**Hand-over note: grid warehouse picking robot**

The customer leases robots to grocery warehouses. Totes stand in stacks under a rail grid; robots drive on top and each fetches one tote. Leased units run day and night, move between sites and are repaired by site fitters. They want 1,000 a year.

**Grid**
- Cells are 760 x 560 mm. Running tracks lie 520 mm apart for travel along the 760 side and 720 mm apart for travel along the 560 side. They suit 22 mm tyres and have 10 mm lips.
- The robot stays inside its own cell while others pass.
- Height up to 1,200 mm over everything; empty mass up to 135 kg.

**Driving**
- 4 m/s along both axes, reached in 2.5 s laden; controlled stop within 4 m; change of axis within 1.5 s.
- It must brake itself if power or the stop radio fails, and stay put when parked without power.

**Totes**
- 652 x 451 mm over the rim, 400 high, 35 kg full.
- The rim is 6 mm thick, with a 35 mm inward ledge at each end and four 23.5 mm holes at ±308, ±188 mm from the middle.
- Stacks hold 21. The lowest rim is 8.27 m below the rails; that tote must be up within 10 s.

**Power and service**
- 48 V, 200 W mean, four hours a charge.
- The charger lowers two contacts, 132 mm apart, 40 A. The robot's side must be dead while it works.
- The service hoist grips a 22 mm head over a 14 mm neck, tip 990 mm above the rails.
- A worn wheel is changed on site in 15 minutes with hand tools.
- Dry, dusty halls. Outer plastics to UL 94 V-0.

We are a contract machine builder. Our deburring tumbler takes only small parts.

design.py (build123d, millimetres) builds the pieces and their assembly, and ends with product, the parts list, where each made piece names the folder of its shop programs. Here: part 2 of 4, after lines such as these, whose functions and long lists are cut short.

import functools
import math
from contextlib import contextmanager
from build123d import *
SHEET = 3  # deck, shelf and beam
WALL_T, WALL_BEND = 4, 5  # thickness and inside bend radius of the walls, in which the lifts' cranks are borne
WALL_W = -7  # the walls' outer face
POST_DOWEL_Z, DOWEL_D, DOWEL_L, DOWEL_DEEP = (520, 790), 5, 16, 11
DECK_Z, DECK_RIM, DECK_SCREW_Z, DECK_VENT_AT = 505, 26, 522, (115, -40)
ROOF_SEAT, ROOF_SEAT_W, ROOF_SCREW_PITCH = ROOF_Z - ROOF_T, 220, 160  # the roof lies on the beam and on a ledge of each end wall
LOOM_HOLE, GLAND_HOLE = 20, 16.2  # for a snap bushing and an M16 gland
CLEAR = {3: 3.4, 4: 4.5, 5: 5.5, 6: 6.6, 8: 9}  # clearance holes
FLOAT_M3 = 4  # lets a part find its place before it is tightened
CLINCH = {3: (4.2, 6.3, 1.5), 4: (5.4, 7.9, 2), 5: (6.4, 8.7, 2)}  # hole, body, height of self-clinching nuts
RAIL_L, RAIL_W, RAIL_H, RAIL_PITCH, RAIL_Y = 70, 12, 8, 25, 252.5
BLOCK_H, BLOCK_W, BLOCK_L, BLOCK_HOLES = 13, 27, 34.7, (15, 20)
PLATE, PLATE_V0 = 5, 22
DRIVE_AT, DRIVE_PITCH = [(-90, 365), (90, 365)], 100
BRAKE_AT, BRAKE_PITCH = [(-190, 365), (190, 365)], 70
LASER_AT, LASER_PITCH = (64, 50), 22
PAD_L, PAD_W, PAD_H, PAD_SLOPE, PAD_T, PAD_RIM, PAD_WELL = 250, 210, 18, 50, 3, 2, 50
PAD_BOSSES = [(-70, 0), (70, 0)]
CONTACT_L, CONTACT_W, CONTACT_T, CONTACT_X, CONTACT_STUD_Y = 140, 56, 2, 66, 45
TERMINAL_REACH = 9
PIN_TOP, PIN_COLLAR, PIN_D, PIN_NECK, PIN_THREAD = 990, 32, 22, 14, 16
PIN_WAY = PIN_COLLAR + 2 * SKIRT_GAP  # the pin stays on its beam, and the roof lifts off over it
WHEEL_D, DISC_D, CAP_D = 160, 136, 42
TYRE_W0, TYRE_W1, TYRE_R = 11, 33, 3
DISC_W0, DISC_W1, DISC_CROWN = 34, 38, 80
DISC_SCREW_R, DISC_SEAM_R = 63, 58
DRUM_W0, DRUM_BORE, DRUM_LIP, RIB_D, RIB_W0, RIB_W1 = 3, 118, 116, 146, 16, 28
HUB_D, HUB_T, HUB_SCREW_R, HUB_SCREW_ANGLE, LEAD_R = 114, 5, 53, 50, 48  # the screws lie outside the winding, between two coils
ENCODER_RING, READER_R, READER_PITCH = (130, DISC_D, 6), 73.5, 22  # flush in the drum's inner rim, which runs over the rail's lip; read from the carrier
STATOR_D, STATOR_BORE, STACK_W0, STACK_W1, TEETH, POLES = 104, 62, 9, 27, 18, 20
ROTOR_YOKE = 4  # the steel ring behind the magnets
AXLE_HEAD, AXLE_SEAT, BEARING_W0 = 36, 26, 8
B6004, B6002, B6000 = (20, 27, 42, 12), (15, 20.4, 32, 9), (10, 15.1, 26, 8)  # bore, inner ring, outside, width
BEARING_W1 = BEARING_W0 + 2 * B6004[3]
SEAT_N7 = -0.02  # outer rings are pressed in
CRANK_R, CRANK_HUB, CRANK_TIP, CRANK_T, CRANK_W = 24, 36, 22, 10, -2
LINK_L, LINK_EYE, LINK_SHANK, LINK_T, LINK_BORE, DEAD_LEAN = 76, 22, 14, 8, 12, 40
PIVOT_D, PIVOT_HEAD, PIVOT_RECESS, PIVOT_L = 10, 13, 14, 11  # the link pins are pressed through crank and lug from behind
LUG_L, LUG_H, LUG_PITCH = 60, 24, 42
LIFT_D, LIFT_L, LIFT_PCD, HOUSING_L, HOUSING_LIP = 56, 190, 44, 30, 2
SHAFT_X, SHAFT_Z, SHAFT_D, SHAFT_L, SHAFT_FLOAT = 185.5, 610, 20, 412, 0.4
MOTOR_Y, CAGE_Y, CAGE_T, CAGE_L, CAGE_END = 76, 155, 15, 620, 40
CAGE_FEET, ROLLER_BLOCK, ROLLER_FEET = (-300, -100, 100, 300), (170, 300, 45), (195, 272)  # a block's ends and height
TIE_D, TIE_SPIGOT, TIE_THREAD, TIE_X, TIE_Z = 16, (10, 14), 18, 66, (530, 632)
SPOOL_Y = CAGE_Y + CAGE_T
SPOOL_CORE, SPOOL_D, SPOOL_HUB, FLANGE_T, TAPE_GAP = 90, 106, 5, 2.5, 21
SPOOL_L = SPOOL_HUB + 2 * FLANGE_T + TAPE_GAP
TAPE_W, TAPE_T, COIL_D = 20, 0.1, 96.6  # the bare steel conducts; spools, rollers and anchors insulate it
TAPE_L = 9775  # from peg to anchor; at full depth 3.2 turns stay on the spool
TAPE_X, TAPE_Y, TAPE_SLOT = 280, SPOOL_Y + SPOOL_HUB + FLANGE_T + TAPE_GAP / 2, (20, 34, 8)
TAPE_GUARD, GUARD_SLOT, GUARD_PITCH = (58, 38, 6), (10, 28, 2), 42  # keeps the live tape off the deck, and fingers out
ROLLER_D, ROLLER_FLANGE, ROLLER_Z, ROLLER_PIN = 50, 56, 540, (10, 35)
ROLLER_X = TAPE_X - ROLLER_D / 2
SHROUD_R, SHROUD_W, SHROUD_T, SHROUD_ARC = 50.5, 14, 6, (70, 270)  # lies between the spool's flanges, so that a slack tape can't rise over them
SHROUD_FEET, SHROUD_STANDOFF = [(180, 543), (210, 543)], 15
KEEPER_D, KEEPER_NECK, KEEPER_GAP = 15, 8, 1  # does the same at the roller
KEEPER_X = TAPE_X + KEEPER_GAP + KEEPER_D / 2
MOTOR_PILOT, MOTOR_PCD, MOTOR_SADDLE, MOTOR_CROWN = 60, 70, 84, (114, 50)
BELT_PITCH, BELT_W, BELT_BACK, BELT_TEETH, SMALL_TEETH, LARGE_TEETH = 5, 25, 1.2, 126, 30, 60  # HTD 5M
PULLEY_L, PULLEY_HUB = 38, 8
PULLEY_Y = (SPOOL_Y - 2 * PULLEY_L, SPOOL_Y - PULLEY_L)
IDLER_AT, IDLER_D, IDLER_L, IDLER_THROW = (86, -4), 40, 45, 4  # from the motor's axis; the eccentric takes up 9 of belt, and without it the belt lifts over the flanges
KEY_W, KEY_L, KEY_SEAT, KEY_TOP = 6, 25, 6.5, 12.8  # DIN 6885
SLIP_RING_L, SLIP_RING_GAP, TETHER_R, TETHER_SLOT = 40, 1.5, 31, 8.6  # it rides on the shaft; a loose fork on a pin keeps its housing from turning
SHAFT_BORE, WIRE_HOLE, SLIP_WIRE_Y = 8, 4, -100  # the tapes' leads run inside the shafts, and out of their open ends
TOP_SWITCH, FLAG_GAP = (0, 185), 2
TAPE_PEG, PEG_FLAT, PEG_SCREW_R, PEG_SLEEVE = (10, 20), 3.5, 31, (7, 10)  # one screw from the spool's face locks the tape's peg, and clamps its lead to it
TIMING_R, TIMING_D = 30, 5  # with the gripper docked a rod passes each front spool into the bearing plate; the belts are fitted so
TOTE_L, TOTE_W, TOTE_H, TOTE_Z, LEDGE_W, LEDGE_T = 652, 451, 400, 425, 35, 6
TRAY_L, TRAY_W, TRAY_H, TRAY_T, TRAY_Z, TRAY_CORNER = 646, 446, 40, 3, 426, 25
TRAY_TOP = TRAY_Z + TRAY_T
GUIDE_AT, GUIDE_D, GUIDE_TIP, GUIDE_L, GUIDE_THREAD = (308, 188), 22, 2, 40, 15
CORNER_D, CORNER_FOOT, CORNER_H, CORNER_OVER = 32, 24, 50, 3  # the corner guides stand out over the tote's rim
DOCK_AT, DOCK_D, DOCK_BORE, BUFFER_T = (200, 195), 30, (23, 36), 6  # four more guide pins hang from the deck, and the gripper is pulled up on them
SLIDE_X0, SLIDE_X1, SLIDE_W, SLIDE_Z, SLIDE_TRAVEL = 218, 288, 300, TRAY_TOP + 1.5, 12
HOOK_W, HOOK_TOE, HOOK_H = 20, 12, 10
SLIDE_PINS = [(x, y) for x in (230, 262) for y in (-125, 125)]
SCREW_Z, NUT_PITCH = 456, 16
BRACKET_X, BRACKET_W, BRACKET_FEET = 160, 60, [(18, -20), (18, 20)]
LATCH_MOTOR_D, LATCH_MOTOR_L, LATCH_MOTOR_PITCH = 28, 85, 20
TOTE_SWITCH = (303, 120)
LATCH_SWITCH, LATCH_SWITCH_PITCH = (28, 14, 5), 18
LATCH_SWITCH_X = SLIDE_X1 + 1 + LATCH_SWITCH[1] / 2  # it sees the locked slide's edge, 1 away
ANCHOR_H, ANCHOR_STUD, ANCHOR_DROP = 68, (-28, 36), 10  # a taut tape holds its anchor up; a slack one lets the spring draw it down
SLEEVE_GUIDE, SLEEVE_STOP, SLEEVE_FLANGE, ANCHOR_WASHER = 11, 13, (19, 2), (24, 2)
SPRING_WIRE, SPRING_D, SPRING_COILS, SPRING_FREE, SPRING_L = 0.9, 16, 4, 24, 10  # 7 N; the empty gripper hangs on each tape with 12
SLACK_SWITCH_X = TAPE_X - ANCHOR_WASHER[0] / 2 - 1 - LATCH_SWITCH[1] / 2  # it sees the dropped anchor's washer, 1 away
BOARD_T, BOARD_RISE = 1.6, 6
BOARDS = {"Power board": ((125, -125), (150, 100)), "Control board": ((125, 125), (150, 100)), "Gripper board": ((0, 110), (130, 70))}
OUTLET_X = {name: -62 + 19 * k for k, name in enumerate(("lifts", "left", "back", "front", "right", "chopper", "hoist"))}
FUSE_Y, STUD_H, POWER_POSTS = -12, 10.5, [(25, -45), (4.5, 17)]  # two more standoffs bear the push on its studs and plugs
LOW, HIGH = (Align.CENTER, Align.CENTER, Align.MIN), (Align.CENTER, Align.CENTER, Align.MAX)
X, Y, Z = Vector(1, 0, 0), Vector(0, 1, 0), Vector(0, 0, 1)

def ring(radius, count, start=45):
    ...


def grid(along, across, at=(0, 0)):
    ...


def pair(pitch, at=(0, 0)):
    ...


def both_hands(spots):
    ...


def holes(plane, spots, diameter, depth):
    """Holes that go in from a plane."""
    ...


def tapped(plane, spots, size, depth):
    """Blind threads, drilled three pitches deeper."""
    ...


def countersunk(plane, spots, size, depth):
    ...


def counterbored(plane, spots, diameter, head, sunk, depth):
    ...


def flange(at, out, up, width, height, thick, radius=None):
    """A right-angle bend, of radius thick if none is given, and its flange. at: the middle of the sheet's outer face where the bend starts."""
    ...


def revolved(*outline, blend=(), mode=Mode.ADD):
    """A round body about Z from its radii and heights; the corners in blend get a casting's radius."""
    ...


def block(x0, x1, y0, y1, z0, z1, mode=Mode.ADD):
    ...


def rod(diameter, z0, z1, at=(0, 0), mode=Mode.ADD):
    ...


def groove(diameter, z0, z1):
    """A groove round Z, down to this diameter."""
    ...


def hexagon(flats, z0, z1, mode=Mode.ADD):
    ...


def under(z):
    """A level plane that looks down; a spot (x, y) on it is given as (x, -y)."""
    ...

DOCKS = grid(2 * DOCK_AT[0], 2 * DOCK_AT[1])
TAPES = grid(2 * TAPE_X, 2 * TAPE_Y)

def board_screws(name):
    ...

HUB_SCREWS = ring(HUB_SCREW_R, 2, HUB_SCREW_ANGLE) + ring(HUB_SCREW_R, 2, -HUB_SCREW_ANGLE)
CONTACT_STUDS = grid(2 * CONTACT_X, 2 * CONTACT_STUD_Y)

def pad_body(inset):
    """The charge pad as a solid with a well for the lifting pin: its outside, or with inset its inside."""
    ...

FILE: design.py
def make_charge_pad():
    with BuildPart() as pad:
        add(pad_body(0))
        add(pad_body(PAD_T), mode=Mode.SUBTRACT)
        with Locations(*PAD_BOSSES):  # two screws from below keep it square
            Cone(4.2, 4.6, PAD_H - PAD_T, align=LOW)
        fillet([edge for edge in pad.edges(Select.LAST).filter_by(GeomType.CIRCLE) if abs(edge.radius - 4.6) < 0.01], 1)
        with Locations(*PAD_BOSSES):
            Cone(1.7, 1.55, PAD_H - PAD_T, align=LOW, mode=Mode.SUBTRACT)
        fillet([edge for edge in pad.edges(Select.LAST).filter_by(GeomType.CIRCLE) if abs(edge.radius - 1.55) < 0.01], 0.8)
        holes(Plane.XY.offset(PAD_H), CONTACT_STUDS, CLEAR[5], PAD_T)
        holes(Plane.XY.offset(PAD_T), [(0, 0)], PIN_WAY, PAD_T)
    return pad.part


def make_contact_plate():
    with BuildPart() as plate:
        with BuildSketch():
            RectangleRounded(CONTACT_W, CONTACT_L, 6)
        extrude(amount=CONTACT_T)
        holes(Plane.XY.offset(CONTACT_T), [(0, -CONTACT_STUD_Y), (0, CONTACT_STUD_Y)], 5, CONTACT_T)
    return plate.part


PIN_H, PIN_END, COLLAR_H = PIN_TOP - ROOF_SEAT, -34, 10  # the collar seats on the beam
PIN_HEAD = [(3, PIN_H), (PIN_D / 2, PIN_H - 14), (PIN_D / 2, PIN_H - 18)]
PIN_BODY = [(PIN_D / 2, PIN_H - 30), (PIN_D / 2, COLLAR_H + 2), (PIN_COLLAR / 2 - 1, COLLAR_H + 1), (PIN_COLLAR / 2, COLLAR_H), (PIN_COLLAR / 2, 0)]
PIN_SHANK = [(PIN_THREAD / 2, 0), (PIN_THREAD / 2, PIN_END + 2), (PIN_THREAD / 2 - 2, PIN_END)]


def make_lifting_pin():
    with BuildPart() as pin:
        revolved((0, PIN_H), *PIN_HEAD, *PIN_BODY, *PIN_SHANK, (0, PIN_END))
        revolved((PIN_NECK / 2, PIN_H - 18), (PIN_D, PIN_H - 18), (PIN_D, PIN_H - 30), (PIN_NECK / 2, PIN_H - 30), mode=Mode.SUBTRACT)  # the service hoist grips here
    return pin.part


# ---------------------------------------------------------------- Wheel; z is w

AXLE_END, AXLE_R = BEARING_W1 + 3.5, (B6004[0] - 0.01) / 2  # h6: the wheel slides on
AXLE_OUTLINE = [
    (AXLE_R - 0.8, AXLE_END), (AXLE_R, AXLE_END - 0.8), (AXLE_R, BEARING_W0),
    (AXLE_SEAT / 2 - 0.5, BEARING_W0), (AXLE_SEAT / 2 + 0.025, BEARING_W0 - 0.5), (AXLE_SEAT / 2 + 0.025, 0),
    (AXLE_HEAD / 2 - 0.03, 0), (AXLE_HEAD / 2 - 0.03, -4), (AXLE_HEAD / 2 - 0.53, -4.5),
]  # fmt: skip
AXLE_GROOVE = (19, BEARING_W1, BEARING_W1 + 1.3)  # DIN 471, 20 x 1.2
DISC_GROOVE = (44.5, BEARING_W1, BEARING_W1 + 1.85)  # DIN 472, 42 x 1.75


def make_axle():
    with BuildPart() as axle:
        revolved((0, AXLE_END), *AXLE_OUTLINE, (0, -4.5))
        diameter, w0, w1 = AXLE_GROOVE
        revolved((diameter / 2, w0), (15, w0), (15, w1), (diameter / 2, w1), mode=Mode.SUBTRACT)
    return axle.part


HUB_SEAT = [(STATOR_BORE / 2 - 0.5, STACK_W1), (STATOR_BORE / 2 - 0.02, STACK_W1 - 0.5), (STATOR_BORE / 2 - 0.02, STACK_W0), (STATOR_BORE / 2 + 2, STACK_W0)]
HUB_FLOOR = [(STATOR_BORE / 2 + 2.3, HUB_T), (HUB_D / 2, HUB_T), (HUB_D / 2, 0)]
HUB_WELL = [(17, BEARING_W0 - 0.5), (17.2, HUB_T), (26.8, HUB_T), (27.8, STACK_W1)]
HUB_BORE = [(AXLE_SEAT / 2 + 0.5, 0), (AXLE_SEAT / 2, 0.5), (AXLE_SEAT / 2, BEARING_W0 - 0.5)]

HUB_BLENDS = [HUB_FLOOR[0], *HUB_WELL[1:3]]


def make_stator_hub():
    with BuildPart() as hub:
        revolved(*HUB_SEAT, *HUB_FLOOR, *HUB_BORE, *HUB_WELL, blend=HUB_BLENDS)
        holes(Plane.XY.offset(HUB_T), HUB_SCREWS, 4, HUB_T)
        holes(Plane.XY.offset(HUB_T), [(0, LEAD_R)], 10, HUB_T)
    return hub.part


DISC_TOP = DISC_W1 + 0.5
DISC_SEAM = [(DISC_SEAM_R - 0.6, DISC_W1), (DISC_SEAM_R, DISC_W1 - 0.5), (DISC_SEAM_R + 0.6, DISC_W1)]
DISC_FACE = [(DISC_CROWN / 2 - 0.5, DISC_TOP), (DISC_CROWN / 2, DISC_W1), *DISC_SEAM, (DISC_D / 2 - 1.2, DISC_W1), (DISC_D / 2 - 0.1, DISC_W1 - 1.1), (DISC_D / 2, DISC_W0)]
DISC_SPIGOT = [(DRUM_BORE / 2 - 0.03, DISC_W0), (DRUM_BORE / 2 - 0.03, DISC_W0 - 2), (DRUM_BORE / 2 - 0.53, DISC_W0 - 2.5)]
DISC_BOSS = [(56, DISC_W0 - 2.5), (55.7, DISC_W0), (25.6, DISC_W0), (24.6, BEARING_W0 - 2), (18.5, BEARING_W0 - 2)]
DISC_SEAT = (B6004[2] + SEAT_N7) / 2
DISC_BORE = [(18.5, BEARING_W0), (DISC_SEAT, BEARING_W0), (DISC_SEAT, DISC_TOP - 0.4), (DISC_SEAT + 0.4, DISC_TOP)]


def make_wheel_disc():
    with BuildPart() as disc:
        revolved(*DISC_FACE, *DISC_SPIGOT, *DISC_BOSS, *DISC_BORE, blend=DISC_BOSS[1:3])
        rod(*DISC_GROOVE, mode=Mode.SUBTRACT)
        countersunk(Plane.XY.offset(DISC_W1), ring(DISC_SCREW_R, 4), 3, DISC_W1 - DISC_W0)
    return disc.part


DRUM_OUTER = [(DISC_D / 2 - 0.4, DISC_W0), (DISC_D / 2, DISC_W0 - 0.4), (DISC_D / 2, RIB_W1), (RIB_D / 2, RIB_W1)]
RING_SEAT, RING_W1 = ENCODER_RING[0] / 2 - 0.03, DRUM_W0 + ENCODER_RING[2]
DRUM_INNER = [(RIB_D / 2, RIB_W0), (DISC_D / 2, RIB_W0), (DISC_D / 2, RING_W1), (RING_SEAT, RING_W1), (RING_SEAT, DRUM_W0 + 0.5), (RING_SEAT - 0.5, DRUM_W0)]
DRUM_INSIDE = [(DRUM_LIP / 2, DRUM_W0), (DRUM_LIP / 2, STACK_W0), (DRUM_BORE / 2, STACK_W0), (DRUM_BORE / 2, DISC_W0 - 0.5), (DRUM_BORE / 2 + 0.5, DISC_W0)]


def make_wheel_drum():
    with BuildPart() as drum:
        revolved(*DRUM_OUTER, *DRUM_INNER, *DRUM_INSIDE)
        tapped(Plane.XY.offset(DISC_W0), ring(DISC_SCREW_R, 4), 3, 8)
    return drum.part


def make_tyre():
    with BuildPart() as tyre:
        rod(WHEEL_D, TYRE_W0, TYRE_W1)
        fillet(tyre.edges().filter_by(GeomType.CIRCLE), TYRE_R)
        rod(DISC_D, TYRE_W0, TYRE_W1, mode=Mode.SUBTRACT)
        rod(RIB_D, RIB_W0, RIB_W1, mode=Mode.SUBTRACT)  # keys on the drum's rib
    return tyre.part


CAP_W0, CAP_T, CAP_SQUEEZE = DISC_GROOVE[2] + 0.35, 2, 0.3
CAP_OUTSIDE = [(CAP_D / 2 - 0.3, CAP_W0), (CAP_D / 2 + CAP_SQUEEZE, CAP_W0 + 0.8), (CAP_D / 2 + CAP_SQUEEZE - 0.05, DISC_TOP - 0.6), (CAP_D / 2 - 0.3, DISC_TOP)]
CAP_INSIDE = [(CAP_D / 2 - CAP_T - 0.1, DISC_TOP - CAP_T), (CAP_D / 2 - CAP_T, CAP_W0)]


def make_hub_cap():
    with BuildPart() as cap:
        revolved(*CAP_OUTSIDE, (0, DISC_TOP), (0, DISC_TOP - CAP_T), *CAP_INSIDE, blend=CAP_INSIDE[:1])
    return cap.part


# ---------------------------------------------------------------- Wheel lift

LIFT_SEAT = (B6002[2] + SEAT_N7) / 2
LIFT_BORE = [(LIFT_SEAT + 0.5, -HOUSING_L), (LIFT_SEAT, 0.5 - HOUSING_L), (LIFT_SEAT, -HOUSING_LIP), (13.5, -HOUSING_LIP), (13.5, SHEET)]
LIFT_SPIGOT = [(B6002[2] / 2 - 0.5, SHEET), (B6002[2] / 2, SHEET - 0.5), (B6002[2] / 2, 0), (LIFT_D / 2 - 0.5, 0), (LIFT_D / 2, -0.5)]
LIFT_BARREL = [(LIFT_D / 2, 0.5 - HOUSING_L), (LIFT_D / 2 - 0.5, -HOUSING_L)]


def make_lift_housing():
    with BuildPart() as housing:
        revolved(*LIFT_BORE, *LIFT_SPIGOT, *LIFT_BARREL)
        holes(Plane.XY, ring(LIFT_PCD / 2, 4), CLEAR[5], HOUSING_L)
    return housing.part


def lobe(start, big, end, small):
    """Adds two circles and the straight flanks between them to a sketch."""
    way = Vector(end) - Vector(start)
    turn = math.degrees(math.acos((big - small) / 2 / way.length))
    flanks = [way.normalized().rotate(Axis.Z, s * turn) for s in (-1, 1)]
    Polygon(Vector(start) + flanks[0] * big / 2, Vector(end) + flanks[0] * small / 2, Vector(end) + flanks[1] * small / 2, Vector(start) + flanks[1] * big / 2, align=None)
    for at, diameter in ((start, big), (end, small)):
        with Locations(at):
            Circle(diameter / 2)


CRANK_KEY = (5, 9.8)  # DIN 6885: width, and depth from the axis


def make_crank():
    with BuildPart() as crank:
        with BuildSketch():
            lobe((0, 0), CRANK_HUB, (-CRANK_R, 0), CRANK_TIP)
        extrude(amount=CRANK_T)
        rod(B6002[0], 0, CRANK_T, mode=Mode.SUBTRACT)
        block(0, CRANK_KEY[1], -CRANK_KEY[0] / 2, CRANK_KEY[0] / 2, 0, CRANK_T, Mode.SUBTRACT)
        counterbored(under(0), [(-CRANK_R, 0)], PIVOT_D, PIVOT_RECESS, CRANK_T - LINK_T, CRANK_T)
    return crank.part


def make_link():
    with BuildPart() as link:
        with BuildSketch() as outline:
            Rectangle(LINK_L, LINK_SHANK)
            with Locations(*pair(LINK_L)):
                Circle(LINK_EYE / 2)
            fillet([v for v in outline.vertices() if abs(abs(v.Y) - LINK_SHANK / 2) < 0.01], 10)
        extrude(amount=LINK_T)
        holes(Plane.XY.offset(LINK_T), pair(LINK_L), LINK_BORE, LINK_T)
    return link.part


def make_lug():
    with BuildPart() as lug:
        with BuildSketch():
            RectangleRounded(LUG_L, LUG_H, 6)
        extrude(amount=LINK_T)
        holes(Plane.XY.offset(LINK_T), pair(LUG_PITCH), 5, LINK_T)
        holes(Plane.XY.offset(LINK_T), [(0, 0)], PIVOT_D, LINK_T)
    return lug.part


PIVOT_SEAT, PIVOT_JOURNAL, PIVOT_END, PIVOT_BACK = (PIVOT_D + 0.03) / 2, (PIVOT_D - 0.02) / 2, PIVOT_L + 3, -LINK_T - 1.8  # s6 and f7
PIVOT_OUTLINE = [
    (PIVOT_JOURNAL - 0.5, PIVOT_END), (PIVOT_JOURNAL, PIVOT_END - 0.8), (PIVOT_JOURNAL, 0), (PIVOT_SEAT, -0.3),
    (PIVOT_SEAT, -LINK_T), (PIVOT_HEAD / 2, -LINK_T), (PIVOT_HEAD / 2, PIVOT_BACK),
]  # fmt: skip
PIVOT_GROOVE = (9.6, PIVOT_L, PIVOT_L + 1.1)  # DIN 471, 10 x 1


def make_link_pin():
    """The face of its crank or lug lies on z = 0."""
    with BuildPart() as pin:
        revolved((0, PIVOT_END), *PIVOT_OUTLINE, (0, PIVOT_BACK))
        groove(*PIVOT_GROOVE)
    return pin.part


# ---------------------------------------------------------------- Hoist

DECK_TOP = DECK_Z + SHEET
SHAFT_H, ROLLER_H, CAGE_SEAT = SHAFT_Z - DECK_TOP, ROLLER_Z - DECK_TOP, B6004[2] + SEAT_N7
SHAFT_SEATS, TIE_SEATS = pair(2 * SHAFT_X, (0, SHAFT_H)), [spot for z in TIE_Z for spot in pair(2 * TIE_X, (0, z - DECK_TOP))]
TETHER_PINS = pair(2 * SHAFT_X, (0, SHAFT_H - TETHER_R))
KEEPER_SCREWS = [(KEEPER_X, ROLLER_H)] + [(x, z - DECK_TOP) for x, z in SHROUD_FEET]
MOTOR_SCREWS = [(u, SHAFT_H + v) for u, v in ring(MOTOR_PCD / 2, 4)]
IDLER_SCREWS = [(s * (IDLER_AT[0] + IDLER_THROW), SHAFT_H + s * IDLER_AT[1]) for s in (-1, 1)]
FOOT, CAGE_FACE = Plane.XZ, Plane.XY.offset(CAGE_T)  # the underside and the outer face of what stands on the deck


def tape_dip(s):
    """Both shafts turn the same way: the left tapes come off the top of their spools, the right ones from underneath. This is their slope to the roller."""
    across, down = ROLLER_X - SHAFT_X, SHAFT_Z - ROLLER_Z
    return math.atan2(down, across) - math.asin((s * (COIL_D / 2 + TAPE_T) + ROLLER_D / 2 + TAPE_T) / math.hypot(across, down))


def timing(s):
    """Degrees, in whole teeth, by which a shaft's keys lean to the left, so that four equal tapes hold the gripper level."""
    dip, core = tape_dip(s), (SPOOL_CORE + TAPE_T) / 2
    span = (ROLLER_X - SHAFT_X) * math.cos(dip) + (SHAFT_Z - ROLLER_Z) * math.sin(dip)
    wound = TAPE_L - span - (math.pi / 2 - dip) * ROLLER_D / 2 - (ROLLER_Z - TRAY_Z - ANCHOR_H)
    turns = (math.sqrt(core**2 + wound * TAPE_T / math.pi) - core) / TAPE_T
    leaves = (1 - s) / 4 - s * dip / (2 * math.pi)  # in turns from the spool's lowest point
    return round((leaves - turns) % 1 * LARGE_TEETH) * 360 / LARGE_TEETH


TIMING_HOLES = [(s * SHAFT_X + u, SHAFT_H + v) for s in (-1, 1) for u, v in ring(TIMING_R, 1, 90 + timing(s))]


def cage_plate(*crown):
    """What both plates share. They stand on y = 0; crown: further corners of the top edge's right half."""
    half = [(CAGE_L / 2, 0), (CAGE_L / 2, CAGE_END), (SHAFT_X + 34, SHAFT_H + 36), *crown]
    with BuildPart() as plate:
        with BuildSketch() as outline:
            Polygon(*half, *[(-u, v) for u, v in half[::-1]], align=None)
            fillet(outline.vertices().filter_by(lambda corner: corner.Y > 1), 30)
            with Locations(*pair(248, (0, 48))):
                SlotOverall(76, 36, mode=Mode.SUBTRACT)
            with Locations(*pair(260, (0, SHAFT_H))):
                Circle(18, mode=Mode.SUBTRACT)
        extrude(amount=CAGE_T)
        counterbored(CAGE_FACE, SHAFT_SEATS, B6004[2] - 5, CAGE_SEAT, B6004[3], CAGE_T)
        with Locations(CAGE_FACE), Locations(*SHAFT_SEATS):
            Cone(CAGE_SEAT / 2, CAGE_SEAT / 2 + 0.4, 0.4, align=HIGH, mode=Mode.SUBTRACT)
        holes(CAGE_FACE, TIE_SEATS, TIE_SPIGOT[0], CAGE_T)
        tapped(FOOT, [(x, CAGE_T / 2) for x in CAGE_FEET], 6, 16)
    return plate.part


def make_motor_plate():
    with BuildPart() as plate:
        add(cage_plate((MOTOR_CROWN[0], SHAFT_H + MOTOR_CROWN[1])))
        holes(CAGE_FACE, [(0, SHAFT_H)], MOTOR_PILOT, CAGE_T)
        holes(CAGE_FACE, MOTOR_SCREWS, CLEAR[6], CAGE_T)
        holes(CAGE_FACE, IDLER_SCREWS, 8, CAGE_T)
    return plate.part

def make_bearing_plate():
    with BuildPart() as plate:
        add(cage_plate())
        with BuildSketch(), Locations((0, SHAFT_H + MOTOR_SADDLE / 2)):  # clears the motor's tail
            SlotCenterToCenter(MOTOR_SADDLE, MOTOR_SADDLE, rotation=90)
        extrude(amount=CAGE_T, mode=Mode.SUBTRACT)
        holes(CAGE_FACE, pair(2 * ROLLER_X, (0, ROLLER_H)), 8, CAGE_T)
        holes(CAGE_FACE, both_hands(KEEPER_SCREWS), 4, CAGE_T)
        holes(CAGE_FACE, TETHER_PINS, 5, CAGE_T)
        holes(CAGE_FACE, TIMING_HOLES, TIMING_D, CAGE_T)
    return plate.part


def make_roller_block():
    with BuildPart() as upright:
        block(*ROLLER_BLOCK[:2], 0, ROLLER_BLOCK[2], 0, CAGE_T)
        holes(CAGE_FACE, [(ROLLER_X, ROLLER_H)], 8, CAGE_T)
        holes(CAGE_FACE, KEEPER_SCREWS, 4, CAGE_T)
        tapped(FOOT, [(x, CAGE_T / 2) for x in ROLLER_FEET], 6, 16)
    return upright.part


TIE_HALF = (MOTOR_Y + CAGE_Y) / 2
TIE_END, TIE_R = TIE_HALF + TIE_SPIGOT[1], TIE_SPIGOT[0] / 2 - 0.015
TIE_OUTLINE = [(TIE_R - 0.5, TIE_END), (TIE_R, TIE_END - 0.5), (TIE_R, TIE_HALF), (TIE_D / 2, TIE_HALF)]


def make_tie_bar():
    with BuildPart() as bar:
        revolved((0, TIE_END), *TIE_OUTLINE, (TIE_D / 2, 0), (0, 0))
        tapped(Plane.XY.offset(TIE_END), [(0, 0)], 6, TIE_THREAD)
        mirror(about=Plane.XY)
    return bar.part


KEY_MIDDLE = KEY_L / 2 + 1  # from the face of its hub
KEYSEATS = [-SPOOL_Y - KEY_MIDDLE, *(y + KEY_MIDDLE for y in (*PULLEY_Y, SPOOL_Y))]  # one shaft serves both sides

CLIP_Y = SPOOL_Y + SPOOL_L + 1 + SHAFT_FLOAT / 2  # behind a shim
SHAFT_GROOVE = (19, CLIP_Y, CLIP_Y + 1.3)  # DIN 471, 20 x 1.2
SHAFT_WIRE = Plane((-SHAFT_D / 2, 0, SLIP_WIRE_Y), Z, -X)


def make_spool_shaft():
    with BuildPart() as shaft:
        rod(SHAFT_D, 0, SHAFT_L / 2)
        rod(SHAFT_BORE, 0, SHAFT_L / 2, mode=Mode.SUBTRACT)
        chamfer(shaft.edges().group_by(Axis.Z)[-1], 0.8)
        groove(*SHAFT_GROOVE)
        mirror(about=Plane.XY)
        with BuildSketch(Plane.YZ.offset(KEY_SEAT)):
            with Locations(*[(0, z) for z in KEYSEATS]):
                SlotOverall(KEY_L, KEY_W, rotation=90)
        extrude(amount=SHAFT_D, mode=Mode.SUBTRACT)
        holes(SHAFT_WIRE, [(0, 0)], WIRE_HOLE, SHAFT_D / 2)
    return shaft.part


SPOOL_OUTLINE = [(B6004[1] / 2 - 0.8, 0), (B6004[1] / 2 - 0.3, 0.5), (B6004[1] / 2 + 2, SPOOL_HUB), (SPOOL_D / 2, SPOOL_HUB)]
SPOOL_TRACK = (SPOOL_CORE, SPOOL_HUB + FLANGE_T, SPOOL_L - FLANGE_T)
TRACK_Z = TAPE_Y - SPOOL_Y
SPOOL_FACE, SPOOL_PEG = Plane.XY.offset(SPOOL_L), Plane((-SPOOL_CORE / 2, 0, TRACK_Z), Z, -X)


def make_spool():
    with BuildPart() as spool:
        revolved(*SPOOL_OUTLINE, (SPOOL_D / 2, SPOOL_L), (SHAFT_D / 2 + 0.4, SPOOL_L), (SHAFT_D / 2, SPOOL_L - 0.4), (SHAFT_D / 2, 0.4), (SHAFT_D / 2 + 0.4, 0))
        groove(*SPOOL_TRACK)
        block(0, KEY_TOP, -KEY_W / 2, KEY_W / 2, 0, SPOOL_L, Mode.SUBTRACT)
        holes(SPOOL_FACE, [(TIMING_R, 0)], TIMING_D, SPOOL_L)
        holes(SPOOL_FACE, [(-PEG_SCREW_R, 0)], PEG_SLEEVE[0] + 0.2, SPOOL_L - TRACK_Z)
        holes(SPOOL_PEG, [(0, 0)], TAPE_PEG[0], TAPE_PEG[1] + 1)
    return spool.part


ROLLER_Z0, ROLLER_Z1 = 1, ROLLER_PIN[1] - 1.2  # between two shims, with 0.2 of float
ROLLER_SEAT, ROLLER_HUB = (B6000[2] - 0.08) / 2, 36  # a shoulder and a shim shut in each bearing
ROLLER_OUTLINE = [(ROLLER_HUB / 2, ROLLER_Z0), (ROLLER_HUB / 2, SPOOL_HUB), (ROLLER_FLANGE / 2, SPOOL_HUB), (ROLLER_FLANGE / 2, ROLLER_Z1)]
ROLLER_TRACK = (ROLLER_D, *SPOOL_TRACK[1:])


def roller_seat(face, inward):
    floor = face + inward * B6000[3]
    return [(ROLLER_SEAT + 0.4, face), (ROLLER_SEAT, face + 0.4 * inward), (ROLLER_SEAT, floor), (11, floor)]


def make_tape_roller():
    with BuildPart() as roller:
        revolved(*ROLLER_OUTLINE, *roller_seat(ROLLER_Z1, -1), *roller_seat(ROLLER_Z0, 1)[::-1])
        groove(*ROLLER_TRACK)
    return roller.part


SHROUD_HOLES = [(x - SHAFT_X, z - SHAFT_Z) for x, z in SHROUD_FEET]


def make_spool_shroud():
    """About the spool's axis; it is open toward the roller, at +X."""
    (start, end), (toe, level) = SHROUD_ARC, SHROUD_HOLES[1]
    with BuildPart() as shroud:
        with BuildSketch():
            with BuildLine(mode=Mode.PRIVATE) as middle:
                CenterArc((0, 0), SHROUD_R + SHROUD_W / 2, start, end - start)
            SlotArc(middle.wire(), SHROUD_W)
            with Locations((0, level)):
                RectangleRounded(2 * toe + 16, 18, 5)
            with Locations(*SHROUD_HOLES):
                Circle(CLEAR[4] / 2, mode=Mode.SUBTRACT)
        extrude(amount=SHROUD_T / 2, both=True)
    return shroud.part


KEEPER_L = SPOOL_TRACK[2] - 1
KEEPER_OUTLINE = [(KEEPER_NECK / 2, 0), (KEEPER_NECK / 2, SPOOL_TRACK[1] + 1), (KEEPER_D / 2, SPOOL_TRACK[1] + 1), (KEEPER_D / 2, KEEPER_L)]


def make_tape_keeper():
    with BuildPart() as keeper:
        revolved((CLEAR[4] / 2, 0), *KEEPER_OUTLINE, (CLEAR[4] / 2, KEEPER_L))
    return keeper.part


def make_tape_guard():
    with BuildPart() as guard:
        with BuildSketch():
            RectangleRounded(*TAPE_GUARD)
            RectangleRounded(*GUARD_SLOT, mode=Mode.SUBTRACT)
        extrude(amount=SHEET)
        holes(Plane.XY.offset(SHEET), pair(GUARD_PITCH), CLEAR[4], SHEET)
    return guard.part


# ---------------------------------------------------------------- Gripper

TRAY_PINS = [(s * x, y) for s in (-1, 1) for x, y in SLIDE_PINS]
TRAY_FEET = [(s * (BRACKET_X + x), y) for s in (-1, 1) for x, y in BRACKET_FEET]
TOTE_SWITCHES = grid(2 * TOTE_SWITCH[0], 2 * TOTE_SWITCH[1])
SLACK_SWITCHES = grid(2 * SLACK_SWITCH_X, 2 * TAPE_Y)
SWITCH_SCREWS = [spot for x, y in ((LATCH_SWITCH_X, 0), *SLACK_SWITCHES[2:]) for spot in grid(2 * x, LATCH_SWITCH_PITCH, (0, y))]
CORNERS = grid(TOTE_L + 2 * CORNER_OVER - CORNER_D, TOTE_W + 2 * CORNER_OVER - CORNER_D)
HOOK_X0 = SLIDE_X1 - HOOK_W


def make_gripper_tray():
    a, b, top = TRAY_L / 2 - 2 * TRAY_T, TRAY_W / 2 - 2 * TRAY_T, Plane.XY.offset(TRAY_TOP)
    with BuildPart() as tray:
        block(-a, a, -b, b, TRAY_Z, TRAY_TOP)
        for s in (-1, 1):
            flange((0, s * b, TRAY_Z), s * Y, Z, 2 * (a - TRAY_CORNER), TRAY_H, TRAY_T)
            flange((s * a, 0, TRAY_Z), s * X, Z, 2 * (b - TRAY_CORNER), TRAY_H, TRAY_T)
        for corner in CORNERS:
            rod(CORNER_FOOT, TRAY_Z, TRAY_TOP, corner)
        with BuildSketch(top):
            with Locations(*grid(2 * HOOK_X0 + HOOK_W, SLIDE_W - SHEET)):  # the hooks pass here
                RectangleRounded(HOOK_W + 2 * HOOK_TOE + 6, SHEET + 9, 3)
            with Locations((0, -110)):
                RectangleRounded(320, 110, 20)
        extrude(amount=-TRAY_T, mode=Mode.SUBTRACT)
        holes(top, TAPES, SLEEVE_GUIDE + 0.4, TRAY_T)
        holes(top, [TOP_SWITCH], CLEAR[8], TRAY_T)
        holes(top, grid(2 * GUIDE_AT[0], 2 * GUIDE_AT[1]) + DOCKS, CLEAR[5], TRAY_T)
        holes(top, CORNERS, 5, TRAY_T)
        holes(top, SWITCH_SCREWS, 3, TRAY_T)
        holes(top, TRAY_PINS + TRAY_FEET, CLINCH[5][0], TRAY_T)
        holes(top, board_screws("Gripper board"), CLINCH[3][0], TRAY_T)
        holes(top, TOTE_SWITCHES, 8, TRAY_T)  # M8 x 1
    return tray.part


HOOK_Z = TOTE_Z - LEDGE_T  # the toe's top, under the tote's ledge
NUT_TAB_W = 40


def make_latch_slide():
    b, top = SLIDE_W / 2 - 2 * SHEET, SLIDE_Z + SHEET
    with BuildPart() as slide:
        block(SLIDE_X0, SLIDE_X1, -b, b, SLIDE_Z, top)
        flange((SLIDE_X0, 0, SLIDE_Z), -X, Z, NUT_TAB_W, SCREW_Z + 14 - SLIDE_Z, SHEET)
        for s in (-1, 1):
            flange((HOOK_X0 + HOOK_W / 2, s * b, top), s * Y, -Z, HOOK_W, top - HOOK_Z + HOOK_H, SHEET)
            with BuildSketch(Plane.XZ.offset(-s * (SLIDE_W - SHEET) / 2)):  # the toe, with a lead-in
                Polygon((SLIDE_X1, HOOK_Z), (SLIDE_X1, HOOK_Z - HOOK_H), (SLIDE_X1 + HOOK_TOE, HOOK_Z - HOOK_H), (SLIDE_X1 + HOOK_TOE, HOOK_Z - 1.5), (SLIDE_X1 + HOOK_TOE - 3, HOOK_Z), align=None)
            extrude(amount=SHEET / 2, both=True)
        with BuildSketch(Plane.XY.offset(top)):
            with Locations(*[(x + SLIDE_TRAVEL / 2, y) for x, y in SLIDE_PINS]):
                SlotCenterToCenter(SLIDE_TRAVEL, 8.3)
            with Locations(*[((SLIDE_X0 + SLIDE_X1) / 2, y) for y in (-62, 62)]):
                RectangleRounded(40, 80, 10)
        extrude(amount=-SHEET, mode=Mode.SUBTRACT)
        holes(Plane.YZ.offset(SLIDE_X0), [(0, SCREW_Z)], 11.2, 2 * SHEET)
        holes(Plane.YZ.offset(SLIDE_X0), pair(NUT_PITCH + 4, (0, SCREW_Z)), FLOAT_M3, 2 * SHEET)
    return slide.part


def make_latch_bracket():
    """The motor's face lies on x = 0."""
    rise = SCREW_Z - TRAY_TOP
    with BuildPart() as bracket:
        block(2 * SHEET, BRACKET_FEET[0][0] + 10, -BRACKET_W / 2, BRACKET_W / 2, 0, SHEET)
        flange((2 * SHEET, 0, 0), -X, Z, BRACKET_W, rise + 16, SHEET)
        holes(Plane.XY.offset(SHEET), BRACKET_FEET, CLEAR[5] + 0.5, SHEET)
        holes(Plane.YZ.offset(SHEET), [(0, rise)], 10.4, SHEET)
        holes(Plane.YZ.offset(SHEET), pair(LATCH_MOTOR_PITCH, (0, rise)), CLEAR[3], SHEET)
    return bracket.part


GUIDE_OUTLINE = [(GUIDE_D / 2, 0), (GUIDE_D / 2, -14), (GUIDE_TIP / 2, -GUIDE_L)]


def make_guide_pin():
    with BuildPart() as pin:
        revolved((0, 0), *GUIDE_OUTLINE, (0, -GUIDE_L))
        tapped(Plane.XY, [(0, 0)], 5, GUIDE_THREAD)
    return pin.part


CORNER_OUTLINE = [(CORNER_FOOT / 2, 0), (CORNER_D / 2, 7), (CORNER_D / 2, 20), (4, CORNER_H)]  # sloped both ways: down the shaft, and up into the robot


def make_corner_guide():
    with BuildPart() as guide:
        revolved((0, 0), *CORNER_OUTLINE, (0, CORNER_H))
        tapped(under(0), [(0, 0)], 5, GUIDE_THREAD)
    return guide.part


DOCK_H = DECK_Z - BUFFER_T - TRAY_TOP
DOCK_INSIDE = [(DOCK_BORE[0] / 2 + 1, DOCK_H), (DOCK_BORE[0] / 2, DOCK_H - 2), (DOCK_BORE[0] / 2, DOCK_H - 12), (8, DOCK_H - 20), (8, DOCK_H - DOCK_BORE[1])]


def make_dock_socket():
    with BuildPart() as socket:
        revolved((0, 0), (DOCK_D / 2, 0), (DOCK_D / 2, DOCK_H), *DOCK_INSIDE, (0, DOCK_H - DOCK_BORE[1]))
        tapped(under(0), [(0, 0)], 5, GUIDE_THREAD)
    return socket.part


SLEEVE_TOP, SLEEVE_FOOT = TRAY_T + ANCHOR_DROP, -SPRING_L - SLEEVE_FLANGE[1]
SLEEVE_OUTLINE = [
    (SLEEVE_GUIDE / 2 - 0.3, SLEEVE_TOP), (SLEEVE_GUIDE / 2, SLEEVE_TOP - 0.5), (SLEEVE_GUIDE / 2, 0), (SLEEVE_STOP / 2, 0),
    (SLEEVE_STOP / 2, -SPRING_L), (SLEEVE_FLANGE[0] / 2, -SPRING_L), (SLEEVE_FLANGE[0] / 2, SLEEVE_FOOT),
]  # fmt: skip
SLEEVE_BORE = 8.2


def make_anchor_sleeve():
    """Clamped on the anchor's stud; the tray hangs on its shoulder, at z = 0."""
    with BuildPart() as sleeve:
        revolved((SLEEVE_BORE / 2, SLEEVE_TOP), *SLEEVE_OUTLINE, (SLEEVE_BORE / 2, SLEEVE_FOOT))
    return sleeve.part


def make_anchor_spring():
    with BuildPart() as spring:
        rod(SPRING_D, 0, SPRING_L)
        rod(SPRING_D - 2 * SPRING_WIRE, 0, SPRING_L, mode=Mode.SUBTRACT)
    return spring.part


def bare_board(name):
    at, size = BOARDS[name]
    with BuildPart() as board:
        with BuildSketch():
            Rectangle(*size)
        extrude(amount=BOARD_T)
        holes(Plane.XY.offset(BOARD_T), [(x - at[0], y - at[1]) for x, y in board_screws(name)], 3.2, BOARD_T)
    return board.part


def make_power_board():
    with BuildPart() as board:
        add(bare_board("Power board"))
        holes(Plane.XY.offset(BOARD_T), [(x, FUSE_Y) for x in OUTLET_X.values()], 2.4, BOARD_T)  # for the fuse holders' pegs
    return board.part


def make_control_board():
    return bare_board("Control board")


def make_gripper_board():
    return bare_board("Gripper board")


# ---------------------------------------------------------------- Bought pieces

CAP_HEADS = {3: (5.5, 3, 2.5), 4: (7, 4, 3), 5: (8.5, 5, 4), 6: (10, 6, 5), 8: (13, 8, 6)}  # ISO 4762: across, high, key
BUTTON_HEADS = {3: (5.7, 1.65, 2), 4: (7.6, 2.2, 2.5), 5: (9.5, 2.75, 3), 6: (10.5, 3.3, 4)}  # ISO 7380


def make_cap_screw(size, length):
    across, high, key = CAP_HEADS[size]
    with BuildPart() as screw:
        rod(size, -length, 0)
        rod(across, 0, high)
        hexagon(key, 0.45 * high, high, Mode.SUBTRACT)
    return screw.part


def make_washer_screw():
    with BuildPart() as screw:
        with Locations((0, 0, 1)):
            add(make_cap_screw(3, 16))
        rod(7, 0, 1)
    return screw.part


def make_button_screw(size, length):
    across, high, key = BUTTON_HEADS[size]
    with BuildPart() as screw:
        revolved((0, -length), (size / 2, -length), (size / 2, 0), (across / 2, 0), (across / 2, 0.15 * high), (0.39 * across, 0.62 * high), (0.65 * key, high), (0, high))
        hexagon(key, 0.35 * high, high, Mode.SUBTRACT)
    return screw.part


def make_countersunk_screw(size, length):
    with BuildPart() as screw:
        revolved((0, -length), (size / 2, -length), (size / 2, -0.62 * size), (1.12 * size, 0), (0, 0))
        hexagon({3: 2, 4: 2.5, 5: 3}[size], -0.4 * size, 0, Mode.SUBTRACT)
    return screw.part


def make_tapping_screw():
    with BuildPart() as screw:
        revolved((0, -13), (0.4, -13), (2.1, -9.6), (2.1, 0), (4, 0), (4, 2), (2.6, 3.5), (0, 3.5))
    return screw.part


def make_set_screw():
    with BuildPart() as screw:
        rod(6, -8, 0)
        hexagon(3, -3, 0, Mode.SUBTRACT)
    return screw.part


def make_shoulder_screw(shoulder, length, size, thread):
    """ISO 7379; the shoulder seats on z = 0."""
    with BuildPart() as screw:
        rod(size, -thread, 0)
        rod(shoulder - 0.02, 0, length)
        rod(1.6 * shoulder, length, length + 0.69 * shoulder)
        hexagon(shoulder / 2, length + 0.3 * shoulder, length + shoulder, Mode.SUBTRACT)
    return screw.part


def make_nut(size, flats, high):
    with BuildPart() as nut:
        hexagon(flats, 0, high)
        rod(size, 0, high, mode=Mode.SUBTRACT)
    return nut.part


def make_lock_nut(size, flats, high, whole):
    with BuildPart() as nut:
        hexagon(flats, 0, high)
        revolved((0, high), (0.47 * flats, high), (0.4 * flats, whole), (0, whole))  # collar with the nylon ring
        rod(size, 0, whole, mode=Mode.SUBTRACT)
    return nut.part


FLAG_HEAD = 5.3


def make_flag_screw():
    with BuildPart() as screw:
        hexagon(13, 0, FLAG_HEAD)
        rod(8, -90, 0)
    return screw.part


def make_dowel():
    with BuildPart() as dowel:
        rod(DOWEL_D, 0, DOWEL_L)
        chamfer(dowel.edges().filter_by(GeomType.CIRCLE), 0.5)
    return dowel.part


def make_flanged_screw(size, length, across):
    with BuildPart() as screw:
        add(make_button_screw(size, length))
        rod(across, 0, 0.15 * size)
    return screw.part


def make_ring(bore, outside, high):
    """A washer, sleeve or pad."""
    with BuildPart() as washer:
        revolved((bore / 2, 0), (outside / 2, 0), (outside / 2, high), (bore / 2, high))
    return washer.part


def make_clinch_nut(size):
    hole, body, high = CLINCH[size]
    with BuildPart() as nut:
        revolved((size / 2, -0.9), (hole / 2, -0.9), (hole / 2, 0), (body / 2, 0), (body / 2, high), (size / 2, high))
    return nut.part


def make_clinch_stud():
    with BuildPart() as stud:
        rod(5, 0, 15)
    return stud.part


def make_standoff(length, stud):
    with BuildPart() as standoff:
        hexagon(7, 0, length)
        rod(4, -stud, 0)
        rod(4, length - 10, length, mode=Mode.SUBTRACT)
    return standoff.part


CIRCLIP_20, CIRCLIP_10 = (1.2, 4, 2.6, 2, 19, 3.6), (1, 3.3, 1.8, 1.5, 9.6, 2.4)  # DIN 471: thickness, lugs, width opposite the gap, plier holes, groove, gap


def make_external_circlip_ring(thick, lug, back, hole, seat, gap):
    inner = seat / 2  # it sits on the groove's floor
    across = gap / 2 + hole  # from the middle to a plier hole
    with BuildPart() as ring:
        with BuildSketch() as flat:
            with Locations((0, 0.2 * back)):
                Circle(inner + 0.8 * back)  # off centre: the ring thins towards its lugs
            with Locations((-across, -0.6 * inner), (across, -0.6 * inner)):
                Rectangle(2 * hole, inner + lug, align=(Align.CENTER, Align.MAX))
            Circle(inner + lug, mode=Mode.INTERSECT)
            Circle(inner, mode=Mode.SUBTRACT)
            Rectangle(gap, inner + 2 * lug, align=(Align.CENTER, Align.MAX), mode=Mode.SUBTRACT)
            fillet(flat.vertices(), 0.15 * back)
            down = math.sqrt((inner + lug - hole) ** 2 - across**2)
            with Locations((-across, -down), (across, -down)):
                Circle(hole / 2, mode=Mode.SUBTRACT)  # for the pliers
        extrude(amount=thick)
    return ring.part


INTERNAL_CIRCLIP_T = 1.75  # ring thickness
INTERNAL_CIRCLIP_LUG = 5.9  # height of the lugs, across the ring
INTERNAL_CIRCLIP_B = 4.1  # ring's width opposite the gap
INTERNAL_CIRCLIP_HOLE = 2.5  # plier holes
INTERNAL_CIRCLIP_GROOVE = 44.5  # groove diameter
INTERNAL_CIRCLIP_GAP = 7.1  # gap between the lugs, fitted


def make_internal_circlip_ring():
    outer = INTERNAL_CIRCLIP_GROOVE / 2  # it presses on the groove's floor
    reach, across = outer - INTERNAL_CIRCLIP_LUG + INTERNAL_CIRCLIP_HOLE, INTERNAL_CIRCLIP_GAP / 2 + INTERNAL_CIRCLIP_HOLE  # a plier hole from the middle of the ring, and of the gap
    turn = math.asin(across / reach)
    with BuildPart() as ring:
        with BuildSketch() as flat:
            Circle(outer + INTERNAL_CIRCLIP_B)
            with Locations((0, -0.2 * INTERNAL_CIRCLIP_B)):
                Circle(outer - 0.8 * INTERNAL_CIRCLIP_B, mode=Mode.SUBTRACT)  # off centre: the ring thins towards its lugs
            with Locations(Location((0, 0, 0), (0, 0, math.degrees(turn)))):
                with Locations((-INTERNAL_CIRCLIP_GAP / 4, -outer)):
                    Rectangle(2 * INTERNAL_CIRCLIP_HOLE + INTERNAL_CIRCLIP_GAP / 2, 2 * INTERNAL_CIRCLIP_LUG)
            mirror(about=Plane.YZ)
            Circle(outer, mode=Mode.INTERSECT)
            Rectangle(INTERNAL_CIRCLIP_GAP, 2 * outer, align=(Align.CENTER, Align.MAX), mode=Mode.SUBTRACT)
            fillet(flat.vertices(), 0.2 * INTERNAL_CIRCLIP_B)
            with Locations(*[(side * across, -reach * math.cos(turn)) for side in (-1, 1)]):
                Circle(INTERNAL_CIRCLIP_HOLE / 2, mode=Mode.SUBTRACT)  # for the pliers
        extrude(amount=INTERNAL_CIRCLIP_T)
    return ring.part


def make_inner_ring(size):
    return make_ring(size[0], size[1], size[3])


def make_outer_ring(size):
    with BuildPart() as outer:
        seal, race = size[1] / 2 + 0.05, size[2] / 2 - 2.6
        revolved((seal, 0.4), (race, 0.4), (race, 0), (size[2] / 2, 0), (size[2] / 2, size[3]), (race, size[3]), (race, size[3] - 0.4), (seal, size[3] - 0.4))
    return outer.part


def make_bush():
    with BuildPart() as bush:
        bore, seat = PIVOT_D / 2 + 0.02, LINK_BORE / 2 + 0.01
        revolved((bore, 0), (9, 0), (9, 1), (seat, 1), (seat, 9.5), (bore, 9.5))
    return bush.part


def make_key(width, length, seat):
    with BuildPart() as key:
        with BuildSketch(Plane.YZ.offset(seat)):
            SlotOverall(length, width, rotation=90)
        extrude(amount=width)
    return key.part


def make_cable_bushing(panel):
    """Its head lies on z = 0; four legs with barbs snap behind the sheet."""
    with BuildPart() as bushing:
        r = LOOM_HOLE / 2
        revolved((r - 2, -panel - 5), (r - 0.5, -panel - 5), (r + 0.45, -panel - 1), (r + 0.45, -panel), (r - 0.05, -panel), (r - 0.05, 0), (r + 1.5, 0), (r + 1.5, 1.6), (r - 2, 1.6))
        with Locations((0, 0, -1)), PolarLocations(0, 2, 0, 180):
            Box(LOOM_HOLE + 2, 2, 10, align=HIGH, mode=Mode.SUBTRACT)
    return bushing.part


def make_cable_gland():
    with BuildPart() as gland:
        revolved((0, -8), (8, -8), (8, 0), (7.6, 0), (7.6, 5.5), (10.6, 5.5), (10.6, 19), (7.6, 25), (0, 25))
        hexagon(19, 0, 3.5)
        revolved((0, -8), (5.5, -8), (5.5, 10), (4, 12), (4, 20), (4.5, 25), (0, 25), mode=Mode.SUBTRACT)
    return gland.part


TERMINAL_T, TERMINAL_L = 0.8, 5


def make_ring_terminal():
    with BuildPart() as terminal:
        with BuildSketch():
            lobe((0, 0), 10, (0, -TERMINAL_REACH), 7)
            Circle(2.65, mode=Mode.SUBTRACT)
        extrude(amount=TERMINAL_T)
        rod(7, 0, TERMINAL_L, (0, -TERMINAL_REACH))
    return terminal.part


def rail_section(length, play):
    w, waist = RAIL_W / 2 + play, RAIL_W / 2 - 1 + play
    half = [(w, -play), (w, 3.6), (waist, 4.6), (waist, 5.4), (w, 6.4), (w, RAIL_H + play)]
    with BuildPart() as bar:
        with BuildSketch(Plane.YZ):
            Polygon(*half, *[(-y, z) for y, z in half[::-1]], align=None)
        extrude(amount=length / 2, both=True)
    return bar.part


def make_rail():
    with BuildPart() as rail:
        add(rail_section(RAIL_L, 0))
        with Locations((0, 0, RAIL_H)), GridLocations(RAIL_PITCH, 1, 3, 1):
            CounterBoreHole(1.75, 3, 4.5)
    return rail.part


def make_carriage():
    with BuildPart() as carriage:
        block(-11, 11, -BLOCK_W / 2, BLOCK_W / 2, 3, BLOCK_H)
        block(-BLOCK_L / 2, BLOCK_L / 2, -13, 13, 3, BLOCK_H - 0.5)
        add(rail_section(BLOCK_L, 0.15), mode=Mode.SUBTRACT)
        holes(Plane.XY.offset(BLOCK_H), grid(*BLOCK_HOLES), 3, 3.5)
    return carriage.part


def make_stator():
    """Laminations with a tooth for each coil."""
    yoke, shoe = STATOR_BORE / 2 + 5, STATOR_D / 2 - 2
    with BuildPart() as stator:
        with BuildSketch(Plane.XY.offset(STACK_W0)):
            Circle(STATOR_D / 2)
            Circle(shoe, mode=Mode.SUBTRACT)
            with PolarLocations(shoe, TEETH, 180 / TEETH):
                Rectangle(6, 2.5, mode=Mode.SUBTRACT)
            with PolarLocations((yoke + shoe) / 2, TEETH):
                Rectangle(shoe - yoke + 2, 7)
            Circle(yoke)
            Circle(STATOR_BORE / 2, mode=Mode.SUBTRACT)
        extrude(amount=STACK_W1 - STACK_W0)
    return stator.part


def make_winding():
    inner, outer = STATOR_BORE / 2 + 6.5, STATOR_D / 2 - 3
    with BuildPart() as coil:
        with BuildSketch(Plane.YZ.offset(inner)):
            with Locations((0, (STACK_W0 + STACK_W1) / 2)):
                RectangleRounded(12.6, STACK_W1 - STACK_W0 + 5, 2.5)
                Rectangle(7, STACK_W1 - STACK_W0, mode=Mode.SUBTRACT)
        extrude(amount=outer - inner)
    with BuildPart() as winding:
        with PolarLocations(0, TEETH):
            add(coil.part)
        revolved((inner + 2, HUB_T + 0.6), (outer - 1, HUB_T + 0.6), (outer - 1, STACK_W0 - 2), (inner + 2, STACK_W0 - 2))  # the ring that joins the coils
        rod(9.5, 0.2 - PLATE, HUB_T + 1, (0, LEAD_R))
    return winding.part


def make_magnet_ring():
    iron = DRUM_BORE / 2 - ROTOR_YOKE
    with BuildPart() as rotor:
        with BuildSketch(Plane.XY.offset(STACK_W0)):
            Circle(DRUM_BORE / 2 - 0.02)
            Circle(iron, mode=Mode.SUBTRACT)
            with PolarLocations(STATOR_D / 2 + 0.6, POLES):
                Rectangle(3, 14, align=(Align.MIN, Align.CENTER))
        extrude(amount=STACK_W1 - STACK_W0)
    return rotor.part


def make_encoder_reader():
    """It bridges the slot of the motor's leads, and reads the ring across a gap of 0.5."""
    face = ENCODER_RING[1] / 2 + 0.5
    with BuildPart() as reader:
        block(-6, 6, face, face + 10, 0, RING_W1)
        block(-1.5, 1.5, face, face + 10, 0.5 - PLATE, 0)  # its lead leaves in the slot
        block(-READER_PITCH / 2 - 4, READER_PITCH / 2 + 4, face, face + 10, 0, 3)
        holes(Plane.XY.offset(3), pair(READER_PITCH, (0, READER_R)), CLEAR[3], 3)
    return reader.part


DRIVE_SIZE = (86, 64, 22)
PLUG_U, PLUG_V, PLUG_W, CHAIN_V = 55, 44, 13, 20  # loom above, and a socket at each end for the next drive or the brake's coil
DRIVE_SOCKETS = {"motor": 30, "hall": 10, "encoder": -10, "laser": -30}  # below


def make_wheel_drive():
    length, width, high = DRIVE_SIZE
    with BuildPart() as drive:
        block(-DRIVE_PITCH / 2 - 6, DRIVE_PITCH / 2 + 6, -width / 2, width / 2, 0, 3)
        with BuildSketch():
            RectangleRounded(length, width, 4)
        extrude(amount=high)
        with Locations((0, 0, high)), GridLocations(9, 1, 8, 1):
            Box(4, width - 12, 2, align=HIGH, mode=Mode.SUBTRACT)
        for u, v in ((0, PLUG_V), *((u, -PLUG_V) for u in DRIVE_SOCKETS.values())):
            block(u - 8, u + 8, 0, v, PLUG_W - 6, PLUG_W + 6)
        block(-PLUG_U, PLUG_U, CHAIN_V - 8, CHAIN_V + 8, PLUG_W - 6, PLUG_W + 6)
        holes(Plane.XY.offset(3), pair(DRIVE_PITCH), CLEAR[4], 3)
    return drive.part


BRAKE_SIZE, BRAKE_PHASES, BRAKE_COIL = (44, 56, 22), (13, 40), 27  # two sockets below for the phases, and one at each side for the coil


def make_dynamic_brake():
    with BuildPart() as brake:
        with BuildSketch():
            RectangleRounded(*BRAKE_SIZE[:2], 4)
        extrude(amount=BRAKE_SIZE[2])
        with BuildSketch():
            SlotCenterToCenter(BRAKE_PITCH, 12, rotation=90)
        extrude(amount=3)
        for u in (-BRAKE_PHASES[0], BRAKE_PHASES[0]):
            block(u - 5, u + 5, 0, -BRAKE_PHASES[1], PLUG_W - 6, PLUG_W + 6)
        block(-BRAKE_COIL, BRAKE_COIL, CHAIN_V - 4, CHAIN_V + 4, PLUG_W - 4, PLUG_W + 4)
        holes(Plane.XY.offset(3), [(0, s * BRAKE_PITCH / 2) for s in (-1, 1)], CLEAR[4], 3)
    return brake.part


def make_laser_sensor():
    with BuildPart() as sensor:
        block(-15, 15, -22, 10, 0, 12)
        holes(Plane.XY.offset(12), pair(LASER_PITCH), CLEAR[3], 12)
        holes(Plane.XZ.offset(22), [(0, 6)], 7, 1)  # its window looks down at the rail
    return sensor.part


def make_barrel_switch():
    """M8 x 1 barrel; its face lies on z = 0 and its lead leaves at the back."""
    with BuildPart() as switch:
        rod(8, -30, 0)
        rod(6, -38, -30)
    return switch.part


def make_tote_switch():
    with BuildPart() as switch:
        add(make_barrel_switch())
        rod(3, 0, TRAY_Z - TOTE_Z)
    return switch.part


def make_latch_switch():
    with BuildPart() as switch:
        Box(*LATCH_SWITCH, align=LOW)
        holes(Plane.XY.offset(LATCH_SWITCH[2]), pair(LATCH_SWITCH_PITCH), CLEAR[3], LATCH_SWITCH[2])
    return switch.part


LIFT_PLUG = (36, 14 - LIFT_L)  # its top, and its middle along the motor
LIFT_SHAFT = HOUSING_L + WALL_T - WALL_W + CRANK_W + CRANK_T  # from the gearbox to the crank's face


def make_crank_key():
    with BuildPart() as key:
        block(4.5, 4.5 + CRANK_KEY[0], -CRANK_KEY[0] / 2, CRANK_KEY[0] / 2, -CRANK_T / 2, CRANK_T / 2)
    return key.part


def make_lift_motor():
    with BuildPart() as motor:
        revolved((0, -LIFT_L), (24, -LIFT_L), (26, 2 - LIFT_L), (26, -62), (LIFT_D / 2, -62), (LIFT_D / 2, 0), (LIFT_SEAT - 0.02, 0), (LIFT_SEAT - 0.02, 4), (9.05, 4), (9.05, -20), (0, -20))
        block(-12, 12, 0, LIFT_PLUG[0], LIFT_PLUG[1] - 8, LIFT_PLUG[1] + 8)
        holes(Plane.XY, ring(LIFT_PCD / 2, 4), 5, 10)
    return motor.part


def make_lift_motor_shaft():
    with BuildPart() as shaft:
        rod(18, -19.9, HOUSING_L - HOUSING_LIP - B6002[3])
        rod(B6002[0] - 0.01, 0, LIFT_SHAFT - 0.5)
        with Locations((0, 0, LIFT_SHAFT - CRANK_T / 2)):
            add(make_crank_key(), mode=Mode.SUBTRACT)
        rod(5, LIFT_SHAFT - 17, LIFT_SHAFT, mode=Mode.SUBTRACT)
    return shaft.part


SERVO_L, SERVO_W, SERVO_PLUG = 240, 80, (0, 58, -195)


def make_hoist_motor():
    with BuildPart() as motor:
        for z0, z1 in ((-14, 0), (-SERVO_L + 25, -68)):
            with BuildSketch(Plane.XY.offset(z0)) as flats:
                Rectangle(SERVO_W, SERVO_W)
                chamfer(flats.vertices(), 8)
            extrude(amount=z1 - z0)
        rod(SERVO_W - 2, -68, -14)  # gearbox
        rod(66, -SERVO_L, -SERVO_L + 25)  # encoder
        rod(MOTOR_PILOT - 0.04, 0, 3)
        block(-26, 26, 0, SERVO_PLUG[1], SERVO_PLUG[2] - 12, SERVO_PLUG[2] + 12)
        rod(25.1, -30, 3, mode=Mode.SUBTRACT)
        holes(Plane.XY, ring(MOTOR_PCD / 2, 4), 6, 12)
    return motor.part

def make_hoist_motor_shaft():
    end = PULLEY_Y[1] + PULLEY_L - MOTOR_Y
    with BuildPart() as shaft:
        rod(25, -29.9, PULLEY_Y[0] - MOTOR_Y)
        rod(SHAFT_D - 0.01, 0, end)
        block(0, KEY_SEAT + KEY_W, 0.01 - KEY_W / 2, KEY_W / 2 - 0.01, PULLEY_Y[0] - MOTOR_Y + 1, end - 2)  # its key
    return shaft.part


def pitch_radius(teeth):
    return teeth * BELT_PITCH / (2 * math.pi)


def make_pulley(teeth, start=0):
    """start: the angle from the keyway to the first gap between teeth."""
    tip = pitch_radius(teeth) - 0.57
    with BuildPart() as pulley:
        with BuildSketch(Plane.XY.offset(PULLEY_HUB)):
            Circle(tip)
            with PolarLocations(tip, teeth, start):
                SlotOverall(4.3, 3.1, mode=Mode.SUBTRACT)
        extrude(amount=PULLEY_L - PULLEY_HUB)
        rod(2 * tip + 6, PULLEY_HUB, PULLEY_HUB + 1.5)
        rod(2 * tip + 6, PULLEY_L - 1.5, PULLEY_L)
        rod(40, 0, PULLEY_HUB)
        rod(SHAFT_D + 0.02, 0, PULLEY_L, mode=Mode.SUBTRACT)
        block(0, KEY_TOP, -KEY_W / 2, KEY_W / 2, 0, PULLEY_L, Mode.SUBTRACT)
        holes(Plane.YZ.offset(20), [(0, PULLEY_HUB / 2)], 6, 20 - KEY_TOP)  # its set screw bears on the key
    return pulley.part


BELT_WHEELS = [(Vector(), pitch_radius(SMALL_TEETH)), (Vector(SHAFT_X, 0), pitch_radius(LARGE_TEETH)), (Vector(IDLER_AT), -IDLER_D / 2 - BELT_BACK)]


def belt_line(h):
    """The closed line that lies h outside the belt's pitch line, clockwise round both pulleys and past the idler."""
    spans = list(zip(BELT_WHEELS, BELT_WHEELS[1:] + BELT_WHEELS[:1]))
    outs = [(b - a).normalized().rotate(Axis.Z, math.degrees(math.acos((ra - rb) / (b - a).length))) for (a, ra), (b, rb) in spans]
    with BuildLine(mode=Mode.PRIVATE) as line:
        for ((a, ra), (b, rb)), out, onward in zip(spans, outs, outs[1:] + outs[:1]):
            free = Line(a + out * (ra + h), b + out * (rb + h))
            TangentArc(free @ 1, b + onward * (rb + h), tangent=free % 1)
    return line.wire()


def make_belt():
    tooth, line = [(-1.6, -0.6), (-0.8, -2.3), (0.8, -2.3), (1.6, -0.6)], belt_line(0)
    corners = [((k + 0.5 + s / BELT_PITCH) / BELT_TEETH, h) for k in range(BELT_TEETH) for s, h in tooth]
    with BuildPart() as belt:
        with BuildSketch():
            make_face(belt_line(BELT_BACK).edges())
            Polygon(*[line @ u + Z.cross(line % u) * h for u, h in corners[::-1]], align=None, mode=Mode.SUBTRACT)
        extrude(amount=BELT_W / 2, both=True)
    return belt.part


IDLER_FACE = (12, 40)


def make_idler_hub():
    """A spanner on its hexagon turns it about the screw, which then clamps it."""
    with BuildPart() as hub:
        rod(24, 0, IDLER_FACE[1] + 0.5)
        hexagon(24, IDLER_FACE[1] + 0.5, IDLER_L)
        rod(8.4, 0, IDLER_L, (IDLER_THROW, 0), Mode.SUBTRACT)
    return hub.part


def make_idler_wheel():
    with BuildPart() as wheel:
        rod(IDLER_D, *IDLER_FACE)
        rod(24.1, *IDLER_FACE, mode=Mode.SUBTRACT)
    return wheel.part


SLIP_RING_RACE = (3, 25)
